Hi, our dealers keep hearing the same thing from small garment decorators, the shops that run one or two embroidery machines. They want rhinestones on T-shirts and jackets without anyone placing them by hand. I'd like us to build a free-standing automatic setter for hot-fix rhinestones, the flat-backed ones with glue on the back. Plan on 200 machines a year. It should sell for about $9,000, so it can't cost us more than $4,500 to build.

The stones are about 2, 3, 4 and 6 to 6.5 mm across, and one design mixes them. All four sizes have to be loaded at once, and the machine changes between them without the operator. It needs to cover a design 400 mm wide and 350 mm deep on a garment of up to 2 kg, and set 150 stones a minute as long as the size stays the same.

These shops are tight. It gets a patch of floor 1.6 by 1.6 m, and the table has to line up with their 800 mm cutting tables on floors that aren't level. Keep it under 350 kg, and let two people roll it into place. There's 220 V single phase, of which we may draw 800 W, and shop air at 6 bar. The air is full of lint. People will lean on the front edge, so 800 N there mustn't tip it. Keep the finger gaps of ISO 13854 wherever moving parts pass fixed ones, and put an emergency stop where the person at the front can reach it.

# The design

**What moves, the cloth or the head**

A hot-fix stone needs pressure and a moment of heat at its glue. A heated nozzle is simple, but it stays hot while it picks the next stone and would soften that glue too early. Ultrasound heats only while the stone is pressed, so I choose it. It needs a horn under the cloth, exactly opposite the nozzle.

That settles the layout. A moving head would need a second gantry under the table to carry the horn in step with it. With head and horn fixed, the cloth moves instead, in a light frame. The frame measures 500 by 470 mm between its ribs' centre lines and travels 460 mm sideways and 450 mm front to back. With its 28 mm flanges it sweeps 1,016 mm in width, which passes between posts 1,200 mm apart. The machine comes out 1,400 by 1,400 mm.

Four heads, one for each size, would avoid a feeder change but cost four cylinders, four swings and four horns. The price rules that out. One head serves four feeders on a slide.

**Getting a stone to the nozzle**

Each feeder is a slowly indexed disc with 48 shallow pockets under a clear bowl. The discs lean 35 degrees so that loose stones gather at the low side. The nozzle swings back by the same 35 degrees and meets the disc squarely. Flat discs would need a second straight slide for the nozzle; a swing needs one pivot.

The discs stand 150 mm apart. If all picked on the same side, the slide would travel about 450 mm between the outer two. I turn them in pairs with their pick openings facing each other, which cuts this to 365 mm, or 0.9 s at 400 mm/s.

A 10 mm air cylinder plunges the nozzle. At 4 bar it gives 78.5 mm² × 0.4 MPa = 31 N, and 39 N at 5 bar. It needs 63.2 mm of its 70 mm stroke, of which the last 3 mm compress a spring behind the nozzle. That spring starts at 2.9 N, because vacuum on the 5.96 mm stem pulls with 2.2 N and must not draw it in.

**The horn under an 800 mm table**

Half a wavelength in steel is 5,100 m/s ÷ (2 × 40,000 Hz) = 64 mm at 40 kHz, and 128 mm at 20 kHz. Only 118 mm lie between the table's top and the rail below, so 40 kHz it is. Nuts on two pillars set the tip 0.3 mm above the table. The frame runs on 1 mm glides and clears it by 0.7 mm.

**Drives**

Servos would be the easy choice, but steppers with home switches serve the price and are strong enough. I count half of each holding torque.

- Y moves about 13 kg. At 8 m/s² that takes 104 N before friction. The 4.5 N m motor gives 2.25 N m × 2 ÷ 19.1 mm = 235 N.
- X moves about 4.5 kg, which takes 36 N, and some 13 N more for the frame's friction on the table. Its 2.4 N m motor gives 1.2 N m ÷ 19.1 mm = 63 N. Its body is 60 mm long; one of 80 mm would strike the right-hand feeder.
- The feeder slide moves about 5 kg. At 5 m/s² that takes 25 N, and it has 0.75 N m ÷ 12.7 mm = 59 N.
- The swing carries about 0.2 kg some 60 mm from its pivot, or 0.0007 kg m². With 0.75 N m and at most 800 degrees/s it turns 35 degrees in about 60 ms.
- A disc needs about 0.01 N m to step its own mass in 0.1 s and has 0.21 N m.

Y is driven on both sides. Two motors could rack the gantry if one lost steps, so one motor turns a 15 mm cross shaft. With half the load at the far belt, the shaft twists by 2.25 N m × 985 mm ÷ (80 GPa × 4,970 mm⁴) = 0.0056 rad, a lag of 0.1 mm. Miniature 15 mm rails rated at 4.61 kN carry Y and X.

**Stand, bridge and head**

At 200 a year I avoid castings. The stand is welded from S235 tube with 100 mm square legs, and its Y rail pads are milled in one setting after welding. Two 80 × 100 × 5 mm bearers carry the table forward. If one takes all 800 N at the front edge, the stress is 800 N × 505 mm ÷ 48,300 mm³ = 8 MPa.

The bridge is an 80 × 140 mm tube. The head plate is 16 mm aluminium, milled because it needs a bored bearing seat. Its arm twists by about 0.04 mm at the nozzle tip under 39 N. The table is routed 18 mm plywood in three panels; the outer two fit round the posts.

Cabinet, brackets and most covers are laser-cut and bent. The X beam, lids, frame bars and the slide's roof and cover are extrusions. Only the feeder pans and bowls are moulded: each machine takes four of both, so the mould for each makes 800 pieces a year.

**Leads, air, assembly**

The harness leaves the cabinet's right side, climbs inside the right post and runs through the bridge. The leads of the X and Y axes, the dump valve and the stop buttons turn off at the cabinet instead; the buttons' lead follows the right bearer and the front tie. Head and slide leads unplug at three hand holes in the bridge's back. A cable chain serves the feeders, and the X leads hang in a loop under the table. The door's air inlet has a removable filter against lint.

The stand is welded and coated first. Then come the Y axis, cabinet, bridge and table. The X axis and head are built on benches, and two dowels place the head on the bridge. Ring, horn and transducer lift out through an 86 mm hatch in the table.

**Check against the brief**

- Design of 400 × 350 mm: met. The nozzle reaches at least 222 mm to either side of the frame's centre and 211 mm front and back.
- Four sizes loaded and changed automatically: to be tested. The slide changes discs unaided, but loose stones have yet to settle in pockets 0.25 to 0.65 mm deep.
- 150 a minute: to be tested. Two swings of 60 ms and 140 mm of plunging at 1 m/s take 260 ms of the 400 ms, which leaves 140 ms for valves and melting.
- 2 kg garment: missed for heavy jackets, else to be tested. The Y and X loads include it, but the clips are drawn for cloth 0.15 mm thick, not for a heavy jacket. Jackets need a second set of clips with wider jaws, tested with 2 kg.
- Floor space: met, 1,400 × 1,400 mm.
- Table at 800 mm on uneven floors: met. The feet can raise it by about 50 mm, and lower it by 10 mm before the castors touch the floor.
- Under 350 kg: about 317 kg by estimate, to be weighed. That leaves 33 kg for the hood and covers.
- Rolling: met by calculation. Even 350 kg on three castors is 117 kg each, against 150 kg rated, and at 3% rolling resistance it takes a push of about 100 N. On castors it should stand a tilt of about 23 degrees, also an estimate.
- 220 V, 800 W: met by calculation. Motors 317 W, logic 71 W and generator 200 W make 588 W, or about 690 W at 85% efficiency.
- Air: met. The regulator brings 6 bar down to 3 to 5.
- Lint: the cabinet is filtered; the open rails rely on their wipers, to be tested.
- 800 N at the front edge: about 1,540 N should tip it, since 317 kg acts some 275 mm behind the front feet and the edge lies 555 mm ahead of them. To be tested.
- Finger gaps: missed. The X beam's ends keep 25 mm from the posts, but the table slots are open, the X motor passes a few millimetres under a feeder, and the gantry has no guard. A hood that cuts motor power and air when opened must enclose the moving parts above the table, and fixed covers under the table must keep hands away from the slots and the blades that run through them. Room for a loose jacket, weight and cost have to be worked out.
- Emergency stop: met. A single button on the screen's arm would be 0.76 m from the middle of the front edge, about the limit of an arm's reach, and the hood would bar the way to it from the right as well. So there are two, on the outer sides of the bearers, just below the table and 0.6 m from that middle. They face sideways, 100 mm behind the front edge, so that nobody leaning there presses them. Either one cuts motor power and air. The hood must also keep loose cloth from hanging over them.
- $4,500: not costed. One head, open-loop steppers, welded tube and few moulds serve it.

Three other points must be settled before release. If the X, Y or slide motor loses steps, nobody notices until it next homes; these motors need encoders, or the controller must check its step count at the home switches during each design. The cylinder's round rod has no guide against turning; it needs one, or a cylinder whose rod can't turn. The first horn must confirm its frequency, or be trimmed to it.

The hood, the covers and the jacket clips are not in the model below yet. Next:

1. Draw the hood and covers, and test them with both stop buttons; the release waits for them.
2. Draw the jacket clips and try them; they hold up the release too.
3. Settle the check for lost steps, the rod's guide and the horn's frequency.
4. Add up cost and weight with these parts.

design.py (build123d, millimetres) builds the pieces and their assembly, and ends with product, the parts list, where each made piece names the folder of its shop programs. Its other words: bodies: what moves as one, the first standing still; joins: how the copies of a body hold; joints: a tree, each at 0 in the pose drawn; stops: copies that meet at the end of a range; loops: pins that close a linkage; couples: gears, screws, belts and cables; followers: pushed along until they touch; springs: their two ends; cables: drawn only; order: each copy with the way it comes from, and how far; show: about six seconds of the product at work; slings: cloth or cord fast to two bodies; yearly: how many are made in a year; spec: the ratings, loads, sizes and flows of such a product; drives: what moves each axis; tools: tool points with their payload. Part 1 of 7:

FILE: design.py
"""Single-head, four-disc ultrasonic rhinestone setter with an XY clip frame."""
import math
from itertools import product as crossed
from math import asin, atan2, cos, degrees, hypot, pi, radians, sin, sqrt, tan

from build123d import *


X, Y, Z = Vector(1, 0, 0), Vector(0, 1, 0), Vector(0, 0, 1)
CUT = Mode.SUBTRACT
STANDING = (Align.CENTER, Align.CENTER, Align.MIN)
CLEAR = {3: 3.4, 4: 4.5, 5: 5.5, 6: 6.6, 8: 9, 10: 11}  # ISO 273 clearance holes
CLINCH = {3: 4.2, 4: 5.4, 5: 6.4}  # holes for self-clinching nuts and standoffs
PITCH = {3: 0.5, 4: 0.7, 5: 0.8, 6: 1, 8: 1.25, 10: 1.5, 16: 2}

# Table
HALF_WIDTH = 700
TABLE_Z, TABLE_T = 800, 18  # height above the floor
UNDER = TABLE_Z - TABLE_T
TABLE_FRONT, WING_FRONT = -720, -435
TABLE_BACK = 680
TABLE_CORNER, TABLE_EDGE = 20, 1.5
SEAM_X, SEAM = 500, 1
SLOT_X, SLOT_W, SLOT_Y = 565, 14, (-158, 477)

# Stand
LEG, WALL, TUBE_R, CAP_T = 100, 5, 8, 3
LEG_X, POST_X = 635, HALF_WIDTH - LEG / 2
LEG_Y = (-165, 505)  # rear legs
FOOT_H, SOLE_Z, SOLE_T = 39, 70, 16
LEG_Z = SOLE_Z + SOLE_T
RAIL_H, THICK_WALL, THICK_R = 80, 8, 12  # the rails under the posts and over the castors take M8 threads
BEARER_W, BEARER_H, BEARER_Y = 80, 100, (-700, 675)
BEARER_Z = UNDER - BEARER_H / 2
BEARER_IN, BEARER_OUT = SEAM_X - BEARER_W / 2, SEAM_X + BEARER_W / 2
DECK_Z = UNDER - BEARER_H  # top of the upper rails
SHELF_Z = 218  # top of the lower rails
TIE, TIE_Y, THIN_WALL, THIN_R = 40, (-660, -300, 250), 3, 5
CLEAT, CLEAT_T, CLEAT_L, CLEAT_HOLE = 40, 4, 30, 24
PANEL_CLEAT_Y, WING_CLEAT_X = (-600, -50, 380), (600, 670)
OUTRIGGER, OUTRIGGER_Y = (30, 40, 150), (-360, 660)  # they carry the wings' ends
WING_CLEAT_Y = [(y + s * OUTRIGGER[0] / 2, s) for y, s in zip(OUTRIGGER_Y, (1, -1))]  # with the way that the cleats point
CASTOR_X, CASTOR_HOLES = (-480, 480), (40, 30)  # under the front and rear rails
PROP_D, PROP_X, PROP_Y = 20, 660, (LEG_Y[0] - 20, LEG_Y[1] + 20)
RAIL_PROP_Y = (-80, 160, 320)  # under the wings' outer strips, on both sides of the posts
FILTER_X, FILTER_Z, FILTER_HOLES, LEG_PORT_Z, LEG_PORT_D = 18, 508, 64, 589, 20
REGULATOR_Z, REGULATOR_HOLES = 400, ((-32, 32), 24)

# Bridge
BEAM_D, BEAM_H, BEAM_Z = 80, 140, 995
BEAM_LOW, BEAM_TOP = BEAM_Z - BEAM_H / 2, BEAM_Z + BEAM_H / 2
POST_FOOT, POST_FOOT_T, POST_BOLTS = 150, 10, (30, 60)
HARNESS_BORE, HARNESS_X = 50, 640
HAND_HOLE, HAND_HOLE_X = 90, (-185, 60, 440)  # in the beam's back, for drawing and unplugging the leads
CAP_LUG, CAP_LUG_HOLE, BEAM_LUGS = (24, 16, 8), 16, (-35, 35)  # the beam's caps are screwed on by lugs

# HTD 5M belts, pulleys and profile rails
TOOTH, BELT_W, BELT_BACK, BELT_LAND = 5, 9, 1.17, 0.57
XY_TEETH, SLIDE_TEETH, PINION_TEETH, WHEEL_TEETH = 24, 16, 20, 40
XY_R, SLIDE_R = (n * TOOTH / (2 * pi) for n in (XY_TEETH, SLIDE_TEETH))
HUB_L, PULLEY_RIM = 8, 2
CLAMP_L, CLAMP_T, CLAMP_Y, CLAMP_HOLES = 36, 6, (-6, 14), (12.5, 10)
CLAMP_REBATE, CLAMP_GROOVE, CLAMP_GAP, CLAMP_WALL, CLAMP_TEETH = 1.7, 3.8, 3, BELT_W / 2 + 0.2, [TOOTH * k for k in range(-3, 4)]
IDLER_RISE, IDLER_PLATE_T, IDLER_PLATE_W = 7, 8, 32
IDLER_PLATE_X, IDLER_SLOT_X, IDLER_BOLT_Y, LUG_X, LUG_L = (-44, 10), -32, 9, -58, 12
MINI = dict(height=10, waist=12.6, pitch=40, screw=3, hole=3.5, head=6, sink=4.5, top=16, gap=4, width=32, length=42, steel=27, holes=(10, 12.5), deep=4.5, end=15)
HEAVY = dict(height=15, waist=11, pitch=60, screw=4, hole=4.5, head=7.5, sink=5.3, top=28, gap=4.3, width=34, length=61, steel=39, holes=(13, 13), deep=5, end=10)
GUIDE_W, PAD_W = 15, 20
BUFFER_T, END_STOP_L, END_STOP_H, END_STOP_SCREWS = 5, 24, 16, (11, 23)
SWITCH_L, SWITCH_T = 27, 6  # proximity switches; each trips about 4 mm before its buffer

# Stepper motors with NEMA 17, 23 and 34 flanges
NEMA17 = dict(side=42.3, length=40, holes=15.5, hole=3, front=8, rear=9, corner=4.5, recess=0, pilot=22, shaft=5, reach=15, flat=2, flat_l=11)
NEMA23 = dict(side=56.4, length=66, holes=23.57, hole=5.1, front=5, rear=9, corner=4, recess=4.8, pilot=38.1, shaft=8, reach=28, flat=3.5, flat_l=22)
NEMA34 = dict(side=86, length=80, holes=34.8, hole=5.5, front=9, rear=20, corner=6, recess=6, pilot=73, shaft=14, reach=32, flat=6, flat_l=26)
NEMA34_SHORT = {**NEMA34, "length": 60, "rear": 12}  # short enough to pass under the feeders

# Y axis, under the table
Y_RANGE, Y_SPAN, Y_RAIL_Z, Y_PAD_T = (-150, 300), 560, 760, 5
BLADE_Y, BLADE_T, BLADE_L, BLADE_NECK, BLADE_SCREWS = 65, 8, 130, 106, (-40, 0, 35)
Y_RAIL_Y = BLADE_Y + sum(Y_RANGE) / 2
Y_CARRIAGES = (Y_SPAN + 2 * MINI["end"] - MINI["length"] - Y_RANGE[1] + Y_RANGE[0]) / 2
SHAFT_Y, SHAFT_Z, SHAFT_D, SHAFT_END = 615, 718, 15, 574
COUPLING_X, COUPLING, SHAFT_GAP = 380, (34, 50), 6  # the coupling squares the gantry; a new reduction belt goes in through the gap
Y_BELT_X, Y_CENTRES = BEARER_OUT + IDLER_PLATE_T + IDLER_RISE, 840
Y_PIN_X = Y_BELT_X + BELT_W / 2 + PULLEY_RIM + HUB_L / 2
Y_CLAMP_Z, BELT_PAD_T = SHAFT_Z + XY_R + BELT_BACK, 3
CARTRIDGE_D, CARTRIDGE_T, CARTRIDGE_HOLES = 38, 4, 27
MOTOR_PLATE_T, MOTOR_PLATE_BOLTS = 8, ((-42, 42), (-18, 42))
REDUCTION_X, REDUCTION_W, REDUCTION_CENTRES = 433.5, 15, 98.71  # a belt of 70 teeth
WHEEL_PIN_X = REDUCTION_X - REDUCTION_W / 2 - PULLEY_RIM - HUB_L / 2
WHEEL_SPACER_L = 12  # it leaves 1 for the width of the bearer's tube; the two outer pulleys locate the shafts, and the coupling sets their end play
Y_SWITCH_Y, Y_SWITCH_Z, Y_FLAG = (BLADE_Y + Y_RANGE[0] - 5, BLADE_Y + Y_RANGE[1] + 23), 740, 7.5
GUARD_RISE, PULLEY_GUARD_POSTS, BELT_GUARD_POSTS = 40, (40, (-8, 8)), ((-9, 9), 50)

# X axis; heights count from the underside of the X beam
X_BEAM_Z, X_BEAM_END, X_BEAM_Y = 803, 575, (10, 137)  # its ends pass the posts with the 25 mm finger gap of ISO 13854
X_FLOOR, X_LIP, X_WALL, X_WALL_H = 5, 18, 10, 27
LID_Y, LID_T, LID_LINE, LID_SCREWS = (39, 140), 5, 67, [116 + 135 * k for k in range(-5, 4)]
X_MOTOR_X, X_MOTOR_Y, X_CENTRES = 470, 97, 900
LID_SEAM = X_MOTOR_X - 46  # the lid comes off for tensioning while the motor stays on its own plate
LID_SCREW_Y, X_POST_Y = X_MOTOR_Y + NEMA34["holes"], X_MOTOR_Y - NEMA34["holes"]
X_POST_SCREWS, X_LEAD_PORT, X_LEAD_PORT_D, X_CLIP = (-20, 20), (534, 16), 12, (550, 18)
X_RANGE, X_SPAN, X_RAIL_Y = (-380, 80), 760, 43
X_CARRIAGES = (X_SPAN + 2 * MINI["end"] - MINI["length"] - X_RANGE[1] + X_RANGE[0]) / 2
X_BELT_H, X_CLAMP_Y = X_FLOOR + IDLER_PLATE_T + IDLER_RISE, X_MOTOR_Y - XY_R - BELT_BACK
X_SWITCH_X, X_SWITCH_Y, X_SWITCH_RISE = (-400, 378), 21, 8
HOLDER_H, HOLDER_T, BELT_BLOCK, BELT_BLOCK_SCREWS = X_FLOOR + MINI["top"], 3, (10, 15), (-5, 5)

# Cloth frame; heights count from its underside
FRAME_X, FRAME_Y, FRAME_Z, FRAME_W, FRAME_D = 130, -260, 801, 500, 470
X_RAIL_X = FRAME_X + sum(X_RANGE) / 2
FLANGE_W, FLANGE_T, NECK, BEAD_R, BEAD_H = 28, 5, 4, 5.5, 13
FRAME_BOLTS, FRAME_BOLT_OUT, FRAME_BOSS_D, GLIDE_X = (-140, 140), 20, 14, (-200, 200)
FRAME_BOLT_Y = FRAME_Y + FRAME_D / 2 + FRAME_BOLT_OUT
CLOTH_T, CLIP_WALL, CLIP_LONG, CLIP_SHORT, CLIP_SHIFT = 0.15, 1, 300, 200, 30

# Colour slide
ROOF_X, ROOF_Z, ROOF_T, ROOF_D, ROOF_FLANGE = (-390, 318), 990, 8, 58, 3
ROOF_SCREWS, ROOF_SCREW_Z = (-350, -200, -50, 100, 200, 300), 970
FASCIA_T, FASCIA_H, FASCIA_SCREWS = 3, 46, [-36 + 171 * k for k in range(-2, 3)]
END_PLATE_T, END_PLATE_SCREWS, END_CAP_H = 2, (-42, -16), 18
SLIDE_RANGE, SLIDE_SPAN, SLIDE_RAIL_X, SLIDE_RAIL_Z, SLIDE_PAD_T = (-80, 370), 660, -143, 950, 15
SLIDE_CARRIAGES = [SLIDE_RAIL_X + s * (SLIDE_SPAN + 2 * HEAVY["end"] - HEAVY["length"]) / 2 - end for s, end in zip((-1, 1), SLIDE_RANGE)]
CARRIER_Y, CARRIER_T, CARRIER_X, CARRIER_Z = -SLIDE_PAD_T - HEAVY["top"], 6, (-492, 64), (905, 957)
CARRIER_FRONT = CARRIER_Y - CARRIER_T
SLIDE_MOTOR_X, SLIDE_MOTOR_Y, SLIDE_CENTRES = 260, CARRIER_Y + BELT_BACK + SLIDE_R, 540
SLIDE_BELT_Z, SLIDE_CLAMP_X = 975, -150
SWITCH_BAR_X, SWITCH_BAR_Z, SWITCH_BAR_L, SWITCH_BAR_T, SWITCH_BAR_SCREWS, HOME_SWITCH = -450, 971, 114, 12, (-2, 45), (-27, -5)
CHAIN_Y, CHAIN_W, CHAIN_H, CHAIN_PITCH = -76, 25, 18, 20
CHAIN_R, CHAIN_LEAST_R = 42, 25  # the leads hold the slack loop open; as the carrier moves right it closes to the links' least radius and needs 369 of its 503
CHAIN_LOW, CHAIN_BEND_X = (-472, 952), -596
CHAIN_HIGH = (-352, CHAIN_LOW[1] + 2 * CHAIN_LEAST_R)
CHAIN_SCREWS = (6, 4.5)
ANCHOR_T, ANCHOR_SCREWS, TOW_SCREWS, TOW_SCREW_Z = 3, ((-350, -310), -40), (-8, 8), 920

# Head; its sizes count from where the swing axis leaves the head plate's right face
HEAD = Vector(-54, -196, 930)
NOZZLE_X, TILT, DISC_REACH = 42, 35, 76  # the nozzle picks at the discs' tilt, square to their face
SWING_RANGE, STROKE = (-2, 40), 70  # the stops and the cylinder's end lie beyond the working places
SWING_MIDDLE, SWING_HALF = sum(SWING_RANGE) / 2, (SWING_RANGE[1] - SWING_RANGE[0]) / 2
PLATE_T, PLATE_FRONT, PLATE_TOP, PLATE_LOW, ARM_LOW = 16, -30, 116, -30, 62
HEAD_FLANGE, HEAD_FLANGE_Z, HEAD_GROOVE, HEAD_GROOVE_W = (80, 12, 66), 1025, 2, PLATE_T + 0.1
HEAD_FLANGE_X = HEAD.X - PLATE_T / 2
PLATE_ROOT = -HEAD.Y - HEAD_FLANGE[1] + HEAD_GROOVE
HEAD_BOLTS, ROOT_BOLTS = (30, 22), (-22, 10)
CRANK_AT, CRANK_R, CRANK_T, STANDOFF = (4, 82), 14, 10, 30
LINK_L, LINK_T, SHOULDER = hypot(*CRANK_AT), 5, 6.2
PIVOT_SEAT, BEARING_LIP, SHIM = 15.99, 1.1, 1
SWING_PIN, SWING_PIN_L, LEVER_PIN_ANGLE = 3, 18, 135  # ISO 8752 spring pins
CRANK_JAW, CRANK_SLIT, CRANK_SCREW_X = (16, 14), 2.5, -11.5
LEVER_X = -PLATE_T - BEARING_LIP - SHIM - CRANK_T
TAIL_R, TAIL_D = 21, 10
STOP_Y, STOP_Z = TAIL_R * sin(radians(SWING_HALF)) + TAIL_D / 2, TAIL_R * cos(radians(SWING_HALF))
SWING_SENSOR_AT, SWING_SENSOR = (10, 20.7), (-17.5, 8.5)  # it sees the lever's tail within 4 degrees of upright
STOP_BLOCK_T, STOP_BLOCK_Y, STOP_BLOCK_SCREWS, STOP_X = 12, 24, ((-17, 3), 34.5), -23
SHELF, BLOCK_X, BLOCK_W, BLOCK_PIN_X = (-18, -12), (3, 25, 54), 22, 14
CYLINDER_L, ROD_THREAD = STROKE + 42, (16, 28)  # ISO 6432, bore 10
CYLINDER_PORTS = (5.5, CYLINDER_L - 5.5)
HOLDER_TOP, HOLDER_L, HOLDER_PORT, HOLDER_TURN, NOZZLE_L = -32.5, 28, 19.5, -30, 6
NOZZLE_BORE, NOZZLE_CUP, NOZZLE_THROAT, NOZZLE_NECK = 1.2, 1.9, (1.6, 14), 3.6
HOLDER_BORE, STEM_D, SPRING_SEAT, NOZZLE_GIVE = 6, 5.96, 8, 3  # the nozzle gives against a spring until its collar meets the holder
SPRING_WIRE, SPRING_D, SPRING_COILS, SPRING_FREE, SPRING_FITTED = 0.45, 5.5, 5.5, 13, 8  # 2.9 to 4.7 N; the vacuum pulls with 2.2 N
STEM_L = HOLDER_L + NOZZLE_GIVE - SPRING_SEAT - SPRING_FITTED
STEM_GROOVE = (HOLDER_L - HOLDER_PORT - 1.8, HOLDER_L + NOZZLE_GIVE - HOLDER_PORT + 1.5)  # it takes the retaining screw's tip and leads the air to the barb
TIP_REACH = HOLDER_L + NOZZLE_GIVE + NOZZLE_L - HOLDER_TOP
PICK_STROKE = DISC_REACH - TIP_REACH + 0.5  # the nozzle gives 0.6 on the smallest stone and 2.5 on the largest
COLLAR_D, COLLAR_T, CUSHION_T = 22, 2, 2
FORK_T, FORK_GAP, FORK_W, FORK_ARM, FORK_TIP, FORK_ROOT, FORK_SCREWS = 5, 15.4, 28, (15, 29), -4, 4.5, (-4, -18)
FORK_Z = HOLDER_TOP - CUSHION_T - PICK_STROKE
LASER_AT, LASER_NOSE, CENTRE_HOLE = (-36, -22), -45, 2.2
SHEET, REED_Z = 1.2, STROKE + 20
COVER_X, COVER_LOW, COVER_D, COVER_SCREWS, GUARD_SCREWS = -118, 46, 70, (-10, 18), (10, 72)
VALVE_AT, VALVE_SCREWS = (108, 90), (-44, 44)
EJECTOR_AT, EJECTOR_SCREWS, SWITCH_PORT = (152, 108), (-12, 12), (160, 88)

# Feeders; heights count from the disc's face
DISC_PITCH, DISC_R, DISC_T = 150, 62, 3
POCKETS, PICK_ANGLE, STONES, POCKET_PLAY = 48, 45, (2, 3, 4, 6.5), 0.2  # trade sizes SS6, SS10, SS16 and SS28 to SS30
# A pocket is only as deep as the stone's girdle. It holds a stone that lies glue side down, and the brush rides over the crown;
# a stone on its table holds its rim above the disc, and the brush rolls it out
POCKET_DEPTH, BRUSH_R, BRUSH_GAP, TUFT = (0.25, 0.35, 0.45, 0.65), 58, 0.1, (6.6, 12)
WALL_R, RIM_GAP = 61.5, 0.4  # the bowl's wall stands over the disc's edge
POCKET_R = [WALL_R - stone / 2 for stone in STONES]  # a stone that lies against the wall lies on the ring of pockets
INDEX_R, INDEX_MARK = 50, (3.5, 1.5)  # marks in the disc's back, which the sensor counts
PAN_R, PAN_FLOOR, PAN_T, PAN_RIM = 69.5, -3.5, 3, 3
BOWL_R, BOWL_H, BOWL_T, BOWL_EYE, SCALLOP, SCALLOP_AT, DRAFT = 65, 20, 2.5, 31, 28, 72, 1.5
BOWL_FILLET = BOWL_T / 2  # in the bowl's inside corners
GATE_GROOVE_R, GATE_GROOVE_DEPTH = 4, 1  # in the pan's seat; it clears the vestige of the bowl's gate
BRACKET_T, BRACKET_W, BRACKET_SCREWS, BRACKET_SCREW_Z, BRACKET_SLOT = 4, 52, (-16, 16), 946, 8.5
DISC_MOTOR_H = PAN_FLOOR - PAN_T - BRACKET_T
HUB_H, BOSS_H, DISC_TOP, DRIVE_PIN_R, GRIP_R, EYE_ANGLE = 4, 9, 14, 11, 20, 135
BRUSH_BOSS_H, EYE_BOSS_H = BOWL_H + 9, PAN_FLOOR - 10
WALL_GAP, LIP_T, LIP_H = 3.5, 0.8, 9  # the pick opening's wall clears every stone, and a soft lip holds the heap back
EAR_AT, EAR_ANGLES, EAR_W, EAR_BOSS_H = 70.5, (-80, 80), 9, PAN_FLOOR - 6.5  # the bowl's ears fit the pan's notches one way only
SLOPE, NORMAL = Vector(0, cos(radians(TILT)), sin(radians(TILT))), Vector(0, -sin(radians(TILT)), cos(radians(TILT)))
PICK = HEAD + X * NOZZLE_X - NORMAL * DISC_REACH
PICK_DROP, PICK_SIDE = POCKET_R[3] * sin(radians(PICK_ANGLE)), (1, -1, 1, -1)
PICK_X = [side * sqrt(r ** 2 - PICK_DROP ** 2) for side, r in zip(PICK_SIDE, POCKET_R)]  # from each disc's axis to its pick point
DISC = PICK - X * PICK_X[3] + SLOPE * PICK_DROP
DISC_X = [DISC.X - k * DISC_PITCH for k in (3, 2, 1, 0)]
TIE_SCREWS = [(DISC_X[k] + dx, 930) for k, dx in ((1, -60), (3, -96), (3, -60))]  # tie points for the feeders' leads, on the carrier
TIE_HOLES = [(DISC_X[k] - 78, 941) for k in (1, 3)]

# Ultrasonic stack for 40 kHz
HORN_TIP, HORN_BUTT, HORN_FLANGE, HORN_FLANGE_T, HORN_SOCKET, HORN_FLATS = 34, 30, 54, 3, 18, (27, 10)
HORN_PROUD = 0.3  # the pillars' nuts set the tip so far above the table, 0.7 under the frame
HORN = Vector(HEAD.X + NOZZLE_X, HEAD.Y, TABLE_Z + HORN_PROUD - HORN_TIP)  # underside of the nodal flange
SET_STROKE = round(HEAD.Z - TIP_REACH + NOZZLE_GIVE - TABLE_Z - HORN_PROUD, 1)
CAN_D, CAN_Z, CAN_SOCKET = 44, (-48, -10), (10, -38)  # the transducer's closed, earthed can
SEAT_T, SEAT_RECESS, SEAT_BORE, RING_T, RING_BOLTS = 12, 2, CAN_D + 2, 5, 22
PILLAR_X, PILLAR_SOCKET, PILLAR_SHOULDER, PILLAR_H, PILLAR_RELIEF = (-48, 48), 20, 60, 96, (7.8, 3)
SEAT_Z = HORN.Z + SEAT_RECESS - SEAT_T
INSERT_D, INSERT_T, INSERT_SCREWS, HORN_HATCH = 120, 3, 53, 86  # ring, horn and transducer lift out through the hatch under the insert

# Keypad, board cover, screen and stop button
KEYPAD_X, KEYPAD_Y, KEYPAD_W, KEYPAD_H, KEYPAD_D = -12, 8, 150, 200, 40  # top
KEY_PITCH, ARROW_R, KEY_H, KEY, DISPLAY_H, DISPLAY, FASCIA = 24, 22, 72, 14, 133, (72, 40), (120, 170, 2)
KEY_BOARD, KEY_BOARD_H, KEY_BOARD_BACK, KEYPAD_SCREWS, KEYPAD_SCREW_D = (100, 140), 100, 8, (50, 170), 31
KEYPAD_FOOT, KEYPAD_FOOT_D, KEYPAD_BOLTS, KEYPAD_FOOT_SCREWS = (12, 30, 30), 20, (-9, 9), (7, 23)
KEYPAD_FOOT_X = (KEYPAD_W - KEYPAD_FOOT[0]) / 2 - SHEET
HATCH_X, HATCH, HATCH_SCREWS, FEEDER_BOARD, FEEDER_BOARD_X, HATCH_PORT = -622, (150, 64, 31.2), (-68, 68), (104, 56), -10, 50
BOARD_T, BOARD_EDGE, BOARD_RISE, BOARD_HOLE = 1.6, 4, 6, 3.2
ARM_X, ARM_Z, ARM_L, ARM, ARM_FLANGE_T, ARM_BOLTS = 535, 977, 175, (80, 60), 6, (-54, 54)
ARM_PAD_T, STOP_HOLE, STOP_NOTCH = 10, 22.3, (3.2, 24.1)  # IEC 60947-5-1 panel hole with its notch
BUTTON_Y, STOP_OPENING, STOP_PLATE, STOP_PLATE_SCREWS = -600, 50, (96, 66), (-40, 40)  # on the bearers' outer sides, where nobody leaning on the front edge presses a button
STOP_PORT_Y, STOP_PORT_Z = -530, (-15, 15)  # the buttons' leads enter the bearers here
SWIVEL_Y, SWIVEL, SWIVEL_BLOCK, SWIVEL_SCREWS, ARM_PORT_Y = -120, -12, (66, 50, 12), ((-20, 20), 15), -45
SWIVEL_LIMIT = (-17, 14)  # a screw in the block and its hole in the arm: 15 degrees each way
SCREEN, SCREEN_AT, SCREEN_LEAN, GLASS = (230, 168, 36), (-40, 66), 27, (178, 106)
SCREEN_BRACKET_T, SWIVEL_SLEEVE = 5, 56
VESA = ((-37.5, 37.5), (52.5, 127.5))  # VESA 75

# Control cabinet, with places that count from the middle of its back panel
CABINET, CABINET_T, CABINET_X, CABINET_Y, CABINET_BOLTS = (700, 360, 130), 2, 100, 445, ((-250, 0, 250), (35, 85))
SUPPLY_AT, SUPPLY_HOLES = ((200, -100), (200, 40)), (75, 25)
GENERATOR_AT, GENERATOR_HOLES = (-30, -100), (55, 60)
BIG_DRIVER, BIG_DRIVER_AT = (52, 150, 97), ((-250, 80), (-180, 80))
SMALL_DRIVER, SMALL_DRIVER_AT = (34, 118, 76), ((-120, 80), (-70, 80))
DRIVER_EAR, CONTACTOR_AT, CONTACTOR_HOLES, EARTH_AT = 5, (20, 90), (-34, 34), (-305, 90)
BOND_X, BOND_Y, STAND_BOND_H, STAND_BOND_WINDOW, DOOR_BOND_Y = -320, -150, 50, 24, -60  # earth wires to stand and door
DOOR_VENTS, LINT_FILTER, FILTER_RIM = (-200, -80), (210, 74, 3), 10
CONTROLLER, CONTROLLER_AT = (160, 100), (-215, -90)
INLET_Y, WALL_PORT_H, FAN_HOLES, DOOR_SCREWS, DOOR_SCREW_H = 135, 62, (-35.75, 35.75), (-150, 150), 120
HARNESS_PORT, HARNESS_PORT_D, CORD_PORT, CORD_PITCH, HORN_PORT, HORN_PORT_D = (-16, 74), 64, (65, 62), 6.5, (-148, 40), 12

# Plugs on the boards and clips for the cables
PLUG_ROWS = (("stop", "y driver", "x driver", "slide driver", "swing driver", "y front", "y back", "x left", "x right", "contactor"),
             ("dump valve", "screen", "keypad", "feeders", "reed", "valves", "laser", "vacuum", "home", "generator"))
CONTROLLER_PLUGS = {name: (14 * k - 66.5 + 7 * row, 36 - 72 * row) for row, names in enumerate(PLUG_ROWS) for k, name in enumerate(names)}
CONTROLLER_PLUGS |= {"supply": (73, 22), "swing home": (-70, 12), "fan": (-71, -14)}
DISC_PLUGS, EYE_PLUGS = [(-36 + 19 * k, 22.5) for k in range(4)], [(-36 + 12 * k, -22.5) for k in range(4)]
FEEDER_BUS_PLUG, KEYPAD_PLUG, FAN_PLUG_PITCH = (46.5, -8), (0, -60), 2
WIRE_CLIP, LEAD_CLIP, HARNESS_CLIP, CLIP_T, CLIP_TAB = 3.2, 13, 40, 1.2, 8.5
LOOP_CLIP_Y, RAIL_CLIP_Y, BEARER_CLIPS, SWITCH_CLIPS = 260, 220, ((0, 320, -380), 712), ((20, 300), 698)
LANE = 8
LANES = (("feeders", "home", "vacuum", "air"), ("laser", "valves", "reed", "keypad"), ("slide", "swing", "screen", "stop"),
         ("x right", "swing home", "y back", "y front"), ("", "x left", "", "dump valve"), ("y", "x", "", ""))
LEAD_D = {name: d for d, names in ((2.5, ("vacuum", "laser", "reed", "swing home")), (3, ("home", "x right", "x left", "y back", "y front", "dump valve")),
                                   (4, ("feeders", "valves", "keypad", "slide", "swing", "stop")), (5, ("screen",)), (6, ("y", "x"))) for name in names}
CONNECTOR, PLUGGED = (9, 44), (("home",), ("swing", "swing home", "valves", "vacuum", "reed", "laser"), ("slide",))  # the leads that unplug at each hand hole

# Catalogue units: levelling foot, castor, stop button, fan and mains inlet
LEVELLING_FOOT_M = 16  # thread diameter, M
LEVELLING_FOOT_PITCH = 2  # thread pitch
LEVELLING_FOOT_STUD = 100  # length of thread above the hexagon
LEVELLING_FOOT_D = 80  # base diameter
LEVELLING_FOOT_H = 39  # height from the floor to the hexagon's top
LEVELLING_FOOT_RIM = 5.2  # height of the base's rim
LEVELLING_FOOT_AF = 24  # hexagon for the spanner, across flats
LEVELLING_FOOT_HEX = 9  # height of the hexagon
LEVELLING_FOOT_BALL = 21  # ball diameter
LEVELLING_FOOT_PAD = 4  # thickness of the rubber pad under the base, 0 for none
SWIVEL_CASTOR_PLATE_D = 100  # wheel diameter
SWIVEL_CASTOR_PLATE_W = 32  # tread width
SWIVEL_CASTOR_PLATE_H = 128  # total height, floor to plate top
SWIVEL_CASTOR_PLATE_PL = 100  # plate length
SWIVEL_CASTOR_PLATE_PW = 85  # plate width
SWIVEL_CASTOR_PLATE_PT = 3  # plate thickness
SWIVEL_CASTOR_PLATE_HX = 80  # bolt holes apart, along the plate's length
SWIVEL_CASTOR_PLATE_HY = 60  # bolt holes apart, along its width
SWIVEL_CASTOR_PLATE_HOLE = 9  # bolt hole
SWIVEL_CASTOR_PLATE_OFF = 38  # axle behind the swivel axis
SWIVEL_CASTOR_PLATE_HUB = 44  # hub length, between the fork's legs
SWIVEL_CASTOR_PLATE_AXLE = 10  # axle bolt
SWIVEL_CASTOR_PLATE_T = 2.5  # fork sheet thickness
SWIVEL_CASTOR_PLATE_RACE = 64  # diameter of the swivel bearing
SWIVEL_CASTOR_PLATE_RH = 10  # height of the swivel bearing
EMERGENCY_STOP_D = 22  # threaded body in the hole
EMERGENCY_STOP_COLLAR = 29.5  # collar diameter
EMERGENCY_STOP_COLLAR_H = 11  # collar height
EMERGENCY_STOP_HEAD = 40  # mushroom head diameter
EMERGENCY_STOP_HEAD_H = 19  # head height
EMERGENCY_STOP_RISE = 39  # head's top above the panel, without a key
EMERGENCY_STOP_TRAVEL = 5  # travel to the latch
EMERGENCY_STOP_KEY_D = 0  # lock barrel in the head, 0 for twist release
EMERGENCY_STOP_PANEL = 2  # panel thickness that it is drawn for
EMERGENCY_STOP_MAX_PANEL = 5  # thickest panel
EMERGENCY_STOP_NUT = 29  # fixing ring diameter
EMERGENCY_STOP_NUT_H = 6  # fixing ring height
EMERGENCY_STOP_DEEP = 47  # depth behind the panel's front, without solder tabs
EMERGENCY_STOP_BLOCK_W = 10  # width of one contact block
EMERGENCY_STOP_BLOCK_L = 38  # length of the contact blocks
EMERGENCY_STOP_BLOCKS = 2  # contact blocks side by side
EMERGENCY_STOP_SCREW = 5.5  # head of a terminal screw, turned from behind (0: solder tabs)
EMERGENCY_STOP_TERM_W = 0  # solder tab's width (0: screw terminals)
EMERGENCY_STOP_TERM_T = 0  # solder tab's thickness
EMERGENCY_STOP_TERM_L = 0  # solder tab's length
FAN_S = 80  # side of the square frame
FAN_T = 25  # depth of the frame
FAN_P = 71.5  # pitch of the four screw holes
FAN_HOLE = 4.3  # screw hole
FAN_FL = 4  # thickness of each of the two flanges
FAN_BORE = 76.4  # air duct's inner diameter
FAN_HUB = 35  # rotor hub's diameter
FAN_BLADES = 7  # blades
FAN_ARMS = 4  # struts that hold the motor
FAN_ARM = 3  # depth of the struts
FAN_WIRE = 1.4  # lead's outer diameter
IEC_INLET_SWITCH_W = 31  # overall width
IEC_INLET_SWITCH_H = 51.5  # overall height
IEC_INLET_SWITCH_CORE = 31  # width of the flange without its screw lugs
IEC_INLET_SWITCH_T = 3  # flange thickness
IEC_INLET_SWITCH_CUT_W = 27.5  # cut-out width
IEC_INLET_SWITCH_CUT_H = 47.5  # cut-out height
IEC_INLET_SWITCH_CUT_R = 2  # largest corner radius of the cut-out
IEC_INLET_SWITCH_SCREWS = []  # screws from the middle, along x; none if it snaps in
IEC_INLET_SWITCH_SCREW = 3.4  # screw hole, countersunk for M3
IEC_INLET_SWITCH_CLIPS = [-1, 1]  # sides with a snap, -1 and 1; none if it is screwed
IEC_INLET_SWITCH_PANEL = 2  # panel thickness (snap-in: exact, screwed: the most)
IEC_INLET_SWITCH_INLET_Y = -13.5  # middle of the inlet from the middle of the cut-out
IEC_INLET_SWITCH_FUSE_Y = [0.3]  # middle of the fuse drawer; none without a fuse
IEC_INLET_SWITCH_SWITCH_Y = 14  # middle of the switch
IEC_INLET_SWITCH_TILT = 9  # the rocker's tilt to either side
IEC_INLET_SWITCH_BEHIND = 24  # depth of the body behind the panel's outside
IEC_INLET_SWITCH_TAB = 4.8  # tab width, 0.8 thick
IEC_INLET_SWITCH_TAB_L = 8  # tab length


# Features that the pieces share

def both(size):
    return (-size, size)


def grid(*axes):
    """Every point that the listed x, y and z values give."""
    return list(crossed(*[a if isinstance(a, (tuple, list)) else (a,) for a in axes]))


def around(middle, offsets):
    return [middle + o for o in offsets]


def polar(r, angle):
    return (r * cos(radians(angle)), r * sin(radians(angle)))


def facing(point, way, across=None):
    """The place at a point whose z axis runs along way."""
    way = Vector(way).normalized()
    across = Vector(across) if across is not None else Y if abs(way.X) > 0.9 else X
    return Plane(point, across - way * across.dot(way), way).location


def spots(points, way, on=Location()):
    return [on * facing(p, way) for p in points]


def front(y):
    """A sketch plane in x and z that extrudes toward -y."""
    return Plane.XZ.offset(-y)


def block(xs, ys, zs, mode=Mode.ADD):
    with Locations((xs[0], ys[0], zs[0])):
        Box(xs[1] - xs[0], ys[1] - ys[0], zs[1] - zs[0], align=Align.MIN, mode=mode)


def patch(us, vs, mode=Mode.ADD, r=0):
    with Locations((sum(us) / 2, sum(vs) / 2)):
        if r:
            RectangleRounded(us[1] - us[0], vs[1] - vs[0], r, mode=mode)
        else:
            Rectangle(us[1] - us[0], vs[1] - vs[0], mode=mode)


def pegs(points, way, d, length, mode=Mode.ADD):
    with Locations(*spots(points, way)):
        Cylinder(d / 2, length, align=STANDING, mode=mode)


def holes(points, way, d, depth, sink=0):
    """Holes that start at the points, with a 90 degree countersink of diameter sink."""
    pegs(points, way, d, depth, CUT)
    if sink:
        with Locations(*spots(points, way)):
            Cone(sink / 2, d / 2, (sink - d) / 2, align=STANDING, mode=CUT)


def outline(*corners):
    """A closed sketch through corners (u, v) or (u, v, radius)."""
    points = [c[:2] for c in corners]
    clockwise = sum(a[0] * b[1] - a[1] * b[0] for a, b in zip(points, points[1:] + points[:1])) < 0
    with BuildSketch() as shape:
        Polygon(*(points[::-1] if clockwise else points), align=None)
        for u, v, *radius in corners:
            if radius:
                fillet(shape.vertices().sort_by_distance((u, v, 0))[0], radius[0])
    return shape.sketch


def turned(*corners, mode=Mode.ADD):
    """Revolves the half section (r, z) about z."""
    revolve(Plane.XZ * outline(*corners), Axis.Z, mode=mode)


def hexagon(flats, z0, z1, mode=Mode.ADD):
    extrude(Plane.XY.offset(z0) * outline(*[polar(flats / sqrt(3), 60 * k) for k in range(6)]), z1 - z0, mode=mode)


def tube(plane, w, h, length, wall=WALL, r=TUBE_R):
    with BuildSketch() as section:
        RectangleRounded(w, h, r)
        RectangleRounded(w - 2 * wall, h - 2 * wall, r - wall, mode=CUT)
    extrude(plane * section.sketch, length)


def bent(line, t):
    """The section of sheet t thick along a middle line, bent with an inside radius of t."""
    points = [Vector(p) for p in line]
    normals = [Z.cross(b - a).normalized() for a, b in zip(points, points[1:])]
    left, right = [], []
    for k, p in enumerate(points):
        a, b = normals[max(k - 1, 0)], normals[min(k, len(normals) - 1)]
        mitre = (a + b) * (t / 2 / (1 + a.dot(b)))
        radii = ((), ()) if a is b else ((t,), (2 * t,)) if a.cross(b).Z > 0 else ((2 * t,), (t,))
        left.append(((p + mitre).X, (p + mitre).Y, *radii[0]))
        right.append(((p - mitre).X, (p - mitre).Y, *radii[1]))
    return outline(*right, *left[::-1])


def tray(xs, ys, depth, t, sides="WESN"):
    """A sheet on z = 0 with flanges bent up on its west, east, south and north sides."""
    def span(ends, names, back):
        return (ends[0] + back * (names[0] in sides), ends[1] - back * (names[1] in sides))

    flat_x, flat_y = span(xs, "WE", 2 * t), span(ys, "SN", 2 * t)
    with BuildPart() as sheet:
        block(flat_x, flat_y, (0, t))
        for side in sides:
            k = side in "EN"
            middle = (xs if side in "WE" else ys)[k] + (-t if k else t) / 2
            wall = around(middle, both(t / 2))
            section = bent([(sum(xs if side in "WE" else ys) / 2, t / 2), (middle, t / 2), (middle, depth)], t)
            if side in "WE":
                extrude(front(flat_y[1]) * section, flat_y[1] - flat_y[0])
                block(wall, span(ys, "SN", t + 0.2), (3 * t, depth))
            else:
                extrude(Plane.YZ.offset(flat_x[0]) * section, flat_x[1] - flat_x[0])
                block(span(xs, "WE", t + 0.2), wall, (3 * t, depth))
    return sheet.part


def guide_holes(size, span, middle=0):
    return [middle - span / 2 + k * size["pitch"] for k in range(span // size["pitch"] + 1)]


def stop_holes(size, span, middle=0):
    return [middle + s * (span / 2 + size["end"] + x) for s in both(1) for x in END_STOP_SCREWS]


def square(half, z=0):
    return grid(both(half), both(half), z)


def board_holes(size, z=0):
    return grid(both(size[0] / 2 - BOARD_EDGE) + (0,) * (size[0] > 150), both(size[1] / 2 - BOARD_EDGE), z)


def driver_holes(size, places, z):
    return [p for x, y in places for p in grid(x, around(y, both(size[1] / 2 - DRIVER_EAR)), z)]


# Cable ports in the beam's front face: x, z, diameter
PORTS = {"slide motor": (347, 1012, 10), "screen": (ARM_X, ARM_Z, 36), "head": (-135, 1022, 36), "chain": (-235, 1006, 25), "home": (-530, SWITCH_BAR_Z + HOME_SWITCH[1], 10)}
KEYPAD_PORT_Y, KEYPAD_PORT_D, HATCH_PORT_D, ARM_PORT_D = KEYPAD_Y + 14, LEG_PORT_D, PORTS["chain"][2], 18
DOOR_H = CABINET[2] + 2 * SHEET
SUPPLY_SCREWS = [p for x, y in SUPPLY_AT for p in grid(around(x, both(SUPPLY_HOLES[0])), around(y, both(SUPPLY_HOLES[1])), 0)]
RAIL_CLIP_X = (HARNESS_X - HARNESS_CLIP / 2 - CLIP_TAB, LEG_X + 23)
UNIT_FOOT = 4
UNIT_SCREWS = (driver_holes(BIG_DRIVER, BIG_DRIVER_AT, CABINET_T + UNIT_FOOT) + driver_holes(SMALL_DRIVER, SMALL_DRIVER_AT, CABINET_T + UNIT_FOOT)
               + grid(around(GENERATOR_AT[0], both(GENERATOR_HOLES[0])), around(GENERATOR_AT[1], both(GENERATOR_HOLES[1])), CABINET_T + UNIT_FOOT)
               + grid(CONTACTOR_AT[0], around(CONTACTOR_AT[1], CONTACTOR_HOLES), CABINET_T + UNIT_FOOT))
THROTTLE, BARB_L, VALVES = (8, 17), 7, (-27, -9, 9, 27)


# Stand, welded from steel tube

def make_leg():
    with BuildPart() as leg:
        tube(Plane.XY, LEG, LEG, DECK_Z - LEG_Z)
    return leg.part


def make_filter_leg():
    with BuildPart() as leg:
        tube(Plane.XY, LEG, LEG, DECK_Z - LEG_Z)
        holes(grid(FILTER_X, -LEG / 2, around(FILTER_Z - LEG_Z, both(FILTER_HOLES))), Y, 4, WALL)
        holes([(0, -LEG / 2, LEG_PORT_Z - LEG_Z)], Y, LEG_PORT_D, LEG)
        holes(grid(REGULATOR_HOLES[0], LEG / 2, REGULATOR_Z + REGULATOR_HOLES[1] - LEG_Z), -Y, 5, WALL)
    return leg.part


def tube_cap(w, h, r=TUBE_R):
    with BuildPart() as cap:
        with BuildSketch():
            RectangleRounded(w, h, r)
        extrude(amount=CAP_T)
    return cap.part


def make_leg_cap():
    return tube_cap(LEG, LEG)


def make_wing_prop():
    with BuildPart() as prop:
        pegs([(0, 0, 0)], Z, PROP_D, BEARER_H - CAP_T)
    return prop.part


def make_rail_prop():
    with BuildPart() as prop:
        pegs([(0, 0, 0)], Z, PROP_D, BEARER_H)
    return prop.part


def make_outrigger():
    with BuildPart() as outrigger:
        tube(Plane.YZ, *OUTRIGGER, THIN_WALL, THIN_R)
    return outrigger.part


def make_sole_plate():
    with BuildPart() as plate:
        with BuildSketch():
            RectangleRounded(LEG, LEG, TUBE_R)
            Circle(16 / 2, mode=CUT)  # M16 for the foot
        extrude(amount=SOLE_T)
    return plate.part


def side_rail(wall=WALL, r=TUBE_R):
    tube(front(LEG_Y[1] - LEG / 2), LEG, RAIL_H, LEG_Y[1] - LEG_Y[0] - LEG, wall, r)


def cross_rail(wall=WALL, r=TUBE_R):
    tube(Plane.YZ.offset(LEG / 2 - LEG_X), LEG, RAIL_H, 2 * LEG_X - LEG, wall, r)


def castor_rail():
    cross_rail(THICK_WALL, THICK_R)
    for x in CASTOR_X:
        holes(grid(around(x, both(CASTOR_HOLES[0])), both(CASTOR_HOLES[1]), -RAIL_H / 2), Z, 8, THICK_WALL)


def post_rail(side):
    side_rail(THICK_WALL, THICK_R)
    holes(grid(both(POST_BOLTS[0]), around(BEAM_D / 2, both(POST_BOLTS[1])), RAIL_H / 2), -Z, 8, THICK_WALL)
    holes([(side * (HARNESS_X - LEG_X), BEAM_D / 2, RAIL_H / 2)], -Z, HARNESS_BORE, RAIL_H)
    holes([(side * (HARNESS_X - LEG_X), BEAM_D / 2, RAIL_H / 2)], -Z, HARNESS_BORE + 6, THICK_WALL)  # room for the post foot's grommet


def make_left_post_rail():
    with BuildPart() as rail:
        post_rail(-1)
    return rail.part


def make_right_post_rail():
    with BuildPart() as rail:
        post_rail(1)
        holes([(x - LEG_X, RAIL_CLIP_Y - 40 * k, -RAIL_H / 2) for k, x in enumerate(RAIL_CLIP_X)], Z, 4, THICK_WALL)
    return rail.part


def make_side_rail():
    with BuildPart() as rail:
        side_rail()
        holes([(0, sum(LEG_Y) / 2, -RAIL_H / 2)], Z, 7, WALL)  # vent for welding
    return rail.part


def make_castor_rail():
    with BuildPart() as rail:
        castor_rail()
    return rail.part


def make_cross_rail():
    with BuildPart() as rail:
        cross_rail()
        holes([(0, 0, -RAIL_H / 2)], Z, 7, WALL)  # vent for welding
    return rail.part


def make_horn_rail():
    with BuildPart() as rail:
        cross_rail()
        holes(grid(around(HORN.X, PILLAR_X), HORN.Y - LEG_Y[0], RAIL_H / 2), -Z, 9.5, WALL)
        holes(grid(around(HORN.X, PILLAR_X), HORN.Y - LEG_Y[0], -RAIL_H / 2), Z, 15, WALL)  # the pillars' screws go in here
    return rail.part


def make_cabinet_rail():
    with BuildPart() as rail:
        castor_rail()
        holes(grid(around(CABINET_X, CABINET_BOLTS[0]), around(CABINET_Y - LEG_Y[1], CABINET_BOLTS[1]), RAIL_H / 2), -Z, 5, THICK_WALL)
        holes([(CABINET_X - BOND_X, CABINET_Y + STAND_BOND_H - LEG_Y[1], RAIL_H / 2)], -Z, 4, THICK_WALL)  # the stand's earth tag lies on bare steel here
    return rail.part


def bearer(side):
    """Carries the table and one side of the Y axis; side is 1 on the right."""
    face, inward, shaft, idler = side * BEARER_W / 2, X * -side, SHAFT_Z - BEARER_Z, SHAFT_Y - Y_CENTRES
    tube(front(BEARER_Y[1]), BEARER_W, BEARER_H, BEARER_Y[1] - BEARER_Y[0])
    holes([(face, BUTTON_Y, 0)], inward, STOP_OPENING, WALL)  # the stop button's contacts go in here
    holes(grid(face, around(BUTTON_Y, STOP_PLATE_SCREWS), 0), inward, 4, WALL)
    holes([(-face, STOP_PORT_Y, STOP_PORT_Z[1])], -inward, PORTS["home"][2], WALL)
    holes([(face, SHAFT_Y, shaft)], inward, CARTRIDGE_D, WALL)
    holes([(-face, SHAFT_Y, shaft)], -inward, CARTRIDGE_D if side > 0 else 20, WALL)
    holes(grid(face, around(SHAFT_Y, both(CARTRIDGE_HOLES)), shaft), inward, 4, WALL)
    holes(grid(face, around(idler, (IDLER_SLOT_X, LUG_X)), around(shaft, both(IDLER_BOLT_Y))), inward, 5, WALL)
    holes(grid(face, (idler + PULLEY_GUARD_POSTS[0], SHAFT_Y - PULLEY_GUARD_POSTS[0]), around(shaft, PULLEY_GUARD_POSTS[1])), inward, 4, WALL)


def make_left_bearer():
    with BuildPart() as left:
        bearer(-1)
    return left.part


def make_right_bearer():
    with BuildPart() as right:
        bearer(1)
        holes(grid(-BEARER_W / 2, around(SHAFT_Y, MOTOR_PLATE_BOLTS[0]), around(SHAFT_Z - BEARER_Z, MOTOR_PLATE_BOLTS[1])), X, 5, WALL)
        holes(grid(-BEARER_W / 2, around(SHAFT_Y, both(CARTRIDGE_HOLES)), SHAFT_Z - BEARER_Z), X, 4, WALL)
        holes(grid(BEARER_W / 2, Y_SWITCH_Y, Y_SWITCH_Z - BEARER_Z), -X, 3, WALL)
        holes(grid(BEARER_W / 2, SWITCH_CLIPS[0], SWITCH_CLIPS[1] - BEARER_Z), -X, 4, WALL)
        holes(grid(-BEARER_W / 2, BEARER_CLIPS[0], BEARER_CLIPS[1] - BEARER_Z), X, 4, WALL)
        holes([(-BEARER_W / 2, STOP_PORT_Y, STOP_PORT_Z[0])], X, PORTS["home"][2], WALL)
        holes([(0, LOOP_CLIP_Y, -BEARER_H / 2)], Z, 4, WALL)
    return right.part


def make_bearer_cap():
    return tube_cap(BEARER_W, BEARER_H)


def make_tie():
    with BuildPart() as tie:
        tube(Plane.YZ.offset(-BEARER_IN), TIE, TIE, 2 * BEARER_IN, THIN_WALL, THIN_R)
        holes([(0, 0, -TIE / 2)], Z, 7, THIN_WALL)  # vent for welding
    return tie.part


def make_cleat():
    with BuildPart() as cleat:
        extrude(outline((0, 0), (CLEAT, 0), (CLEAT, CLEAT_T), (CLEAT_T, CLEAT_T), (CLEAT_T, CLEAT), (0, CLEAT)), CLEAT_L / 2, both=True)
        holes([(CLEAT_HOLE, CLEAT_T, 0)], -Y, CLEAR[4], CLEAT_T, sink=8)
    return cleat.part


def rail_pad(size, span, t):
    block(both(span / 2 + size["end"] + BUFFER_T + END_STOP_L), both(PAD_W / 2), (-t, 0))
    holes(grid(guide_holes(size, span), 0, 0), -Z, size["screw"], t)
    holes(grid(stop_holes(size, span), 0, 0), -Z, 3, min(t, 8))


def make_y_rail_pad():
    with BuildPart() as pad:
        rail_pad(MINI, Y_SPAN, Y_PAD_T)
    return pad.part


def make_slide_rail_pad():
    with BuildPart() as pad:
        rail_pad(HEAVY, SLIDE_SPAN, SLIDE_PAD_T)
    return pad.part

# Bridge

def make_beam():
    def face(xs, zs, d):
        holes([(x, 0, z - BEAM_Z) for x, z in grid(xs, zs)], Y, d, WALL)

    def top(xs, ys, d):
        holes(grid(xs, ys, BEAM_H / 2), -Z, d, WALL)

    with BuildPart() as beam:
        tube(Plane((CAP_T - HALF_WIDTH, BEAM_D / 2, 0), Y, X), BEAM_D, BEAM_H, 2 * (HALF_WIDTH - CAP_T))
        face(around(HEAD_FLANGE_X, both(HEAD_BOLTS[0])), around(HEAD_FLANGE_Z, both(HEAD_BOLTS[1])), 5)
        face(around(HEAD_FLANGE_X, both(HEAD_BOLTS[0])), HEAD_FLANGE_Z, 5.05)  # the head's dowels
        face(ROOF_SCREWS, ROOF_SCREW_Z, 5)
        face(around(SWITCH_BAR_X, SWITCH_BAR_SCREWS), SWITCH_BAR_Z, 4)
        face(around(ARM_X, ARM_BOLTS), ARM_Z, CLEAR[8])  # behind the arm pad's threads
        for port in PORTS.values():
            face(*port)
        top(around(KEYPAD_X, both(KEYPAD_FOOT_X)), around(KEYPAD_Y + KEYPAD_FOOT_D, KEYPAD_BOLTS), 5)
        top(KEYPAD_X, KEYPAD_PORT_Y, KEYPAD_PORT_D)
        top(around(HATCH_X, HATCH_SCREWS), BEAM_D / 2, 3)
        top(HATCH_X + HATCH_PORT, BEAM_D / 2, HATCH_PORT_D)
        for x, y, _ in board_holes(FEEDER_BOARD):
            top(HATCH_X + FEEDER_BOARD_X + x, BEAM_D / 2 + y, 3)
        holes(grid(both(HARNESS_X), BEAM_D / 2, -BEAM_H / 2), Z, HARNESS_BORE, WALL)
        holes(grid(HAND_HOLE_X, BEAM_D, 0), -Y, HAND_HOLE, WALL)
        holes(grid(both(HALF_WIDTH - CAP_T - CAP_LUG_HOLE), BEAM_D, BEAM_LUGS), -Y, CLEAR[4], WALL)
    return beam.part


def make_beam_cap():
    return tube_cap(BEAM_D, BEAM_H)


def make_cap_lug():
    """It lies against the tube's wall at z = 0, and x runs from the cap into the tube."""
    length, w, t = CAP_LUG
    with BuildPart() as lug:
        block((-CAP_LUG_HOLE, length - CAP_LUG_HOLE), both(w / 2), (-t, 0))
        holes([(0, 0, 0)], -Z, 4, t)
    return lug.part


def make_post():
    with BuildPart() as post:
        tube(Plane.XY, LEG, BEAM_D, BEAM_LOW - DECK_Z - POST_FOOT_T)
    return post.part


def make_post_foot():
    with BuildPart() as foot:
        with BuildSketch():
            patch((-LEG / 2, HALF_WIDTH - LEG_X), both(POST_FOOT / 2), r=TUBE_R)
            with Locations((HARNESS_X - LEG_X, 0)):
                Circle(HARNESS_BORE / 2, mode=CUT)
        extrude(amount=POST_FOOT_T)
        holes(grid(both(POST_BOLTS[0]), both(POST_BOLTS[1]), 0), Z, 11, POST_FOOT_T)
    return foot.part


# Table

def make_middle_panel():
    with BuildPart() as panel:
        with BuildSketch():
            patch(both(SEAM_X - SEAM / 2), (TABLE_FRONT, TABLE_BACK), r=6)
        extrude(amount=-TABLE_T)
        chamfer(panel.edges().group_by(Axis.Z)[-1], TABLE_EDGE)
        holes([(HORN.X, HORN.Y, 0)], -Z, INSERT_D + 0.5, INSERT_T)
        holes([(HORN.X, HORN.Y, 0)], -Z, HORN_HATCH, TABLE_T)
        holes([Vector(HORN.X, HORN.Y, -INSERT_T) + polar(INSERT_SCREWS, 120 * k) for k in range(3)], -Z, 2, 11)
        holes(grid(both(BEARER_IN - CLEAT_HOLE), PANEL_CLEAT_Y, -TABLE_T), Z, 2.8, 13)
    return panel.part


def wing(side):
    inner, notch = SEAM_X + SEAM / 2, HALF_WIDTH - LEG - 2
    corners = [(inner, WING_FRONT, 3), (HALF_WIDTH, WING_FRONT, TABLE_CORNER), (HALF_WIDTH, -2, 3), (notch, -2, 8), (notch, BEAM_D + 2, 8),
               (HALF_WIDTH, BEAM_D + 2, 3), (HALF_WIDTH, TABLE_BACK, TABLE_CORNER), (inner, TABLE_BACK, 3)]
    with BuildPart() as panel:
        extrude(outline(*[(side * (x - SLOT_X), y, r) for x, y, r in corners]), -TABLE_T)
        chamfer(panel.edges().group_by(Axis.Z)[-1], TABLE_EDGE)
        with BuildSketch():
            with Locations((0, sum(SLOT_Y) / 2)):
                SlotOverall(SLOT_Y[1] - SLOT_Y[0], SLOT_W, rotation=90)
        extrude(amount=-TABLE_T, mode=CUT)
        holes([(side * (x - SLOT_X), y + way * CLEAT_HOLE, -TABLE_T) for x in WING_CLEAT_X for y, way in WING_CLEAT_Y], Z, 2.8, 13)
    return panel.part


def make_left_wing():
    return wing(-1)


def make_right_wing():
    return wing(1)


# Ultrasonic stack

def spanner_flats(z):
    flats, length = HORN_FLATS
    for ys in ((-flats, -flats / 2), (flats / 2, flats)):
        block(both(flats / 2), ys, (z, z + length), CUT)


def make_horn():
    with BuildPart() as horn:
        turned((0, -HORN_BUTT), (14.5, -HORN_BUTT), (15, 0.5 - HORN_BUTT), (15, 0, 1), (HORN_FLANGE / 2, 0), (HORN_FLANGE / 2, HORN_FLANGE_T),
               (7, HORN_FLANGE_T, 6), (7, HORN_TIP - 0.5), (6.5, HORN_TIP), (0, HORN_TIP))
        holes([(0, 0, -HORN_BUTT)], Z, 10, HORN_SOCKET)
        spanner_flats(-HORN_BUTT)
    return horn.part


def make_horn_pillar():
    h, neck, relief = PILLAR_SHOULDER, PILLAR_RELIEF[0] / 2, PILLAR_SHOULDER + PILLAR_RELIEF[1]
    with BuildPart() as pillar:
        turned((0, 0), (9.5, 0), (10, 0.5), (10, h - 0.5), (9.5, h), (neck, h), (neck, relief), (5, relief), (5, PILLAR_H - 1), (4, PILLAR_H), (0, PILLAR_H))
        holes([(0, 0, 0)], Z, 8, PILLAR_SOCKET)
    return pillar.part


def make_horn_seat():
    with BuildPart() as seat:
        with BuildSketch():
            RectangleRounded(2 * PILLAR_X[1] + 24, 64, 6)
            Circle(SEAT_BORE / 2, mode=CUT)
        extrude(amount=SEAT_T)
        holes([(0, 0, SEAT_T)], -Z, HORN_FLANGE + 0.3, SEAT_RECESS)
        holes(square(RING_BOLTS, SEAT_T), -Z, 4, SEAT_T)
        holes(grid(PILLAR_X, 0, SEAT_T), -Z, CLEAR[10], SEAT_T)
    return seat.part


def make_horn_ring():
    with BuildPart() as ring:
        with BuildSketch():
            RectangleRounded(2 * RING_BOLTS + 16, 2 * RING_BOLTS + 16, 8)
            Circle(SEAT_BORE / 2, mode=CUT)
        extrude(amount=RING_T)
        holes(square(RING_BOLTS), Z, 4.8, RING_T)
    return ring.part


def make_table_insert():
    with BuildPart() as insert:
        with BuildSketch():
            Circle(INSERT_D / 2)
            Circle(7.5, mode=CUT)
        extrude(amount=-INSERT_T)
        holes([(*polar(INSERT_SCREWS, 120 * k), 0) for k in range(3)], -Z, CLEAR[3], INSERT_T, sink=6)
    return insert.part


# Y and X drives

def make_y_blade():
    low, shoulder, top = Y_CLAMP_Z + BELT_PAD_T - Y_RAIL_Z, 18, X_BEAM_Z - Y_RAIL_Z
    half = [(BLADE_L / 2, low), (BLADE_L / 2, shoulder, 3), (BLADE_NECK / 2, shoulder, 4), (BLADE_NECK / 2, top)]
    with BuildPart() as blade:
        extrude(outline(*half, *[(-c[0], *c[1:]) for c in half[::-1]]), BLADE_T / 2, both=True)
        for at in both(Y_CARRIAGES):
            holes(grid(around(at, both(MINI["holes"][0])), both(MINI["holes"][1]), BLADE_T / 2), -Z, CLEAR[3], BLADE_T)
        holes(grid(BLADE_SCREWS, top, 0), -Y, 4, 12)
        holes(grid(both(CLAMP_HOLES[0]), low, 0), Y, 3, 11)
    return blade.part
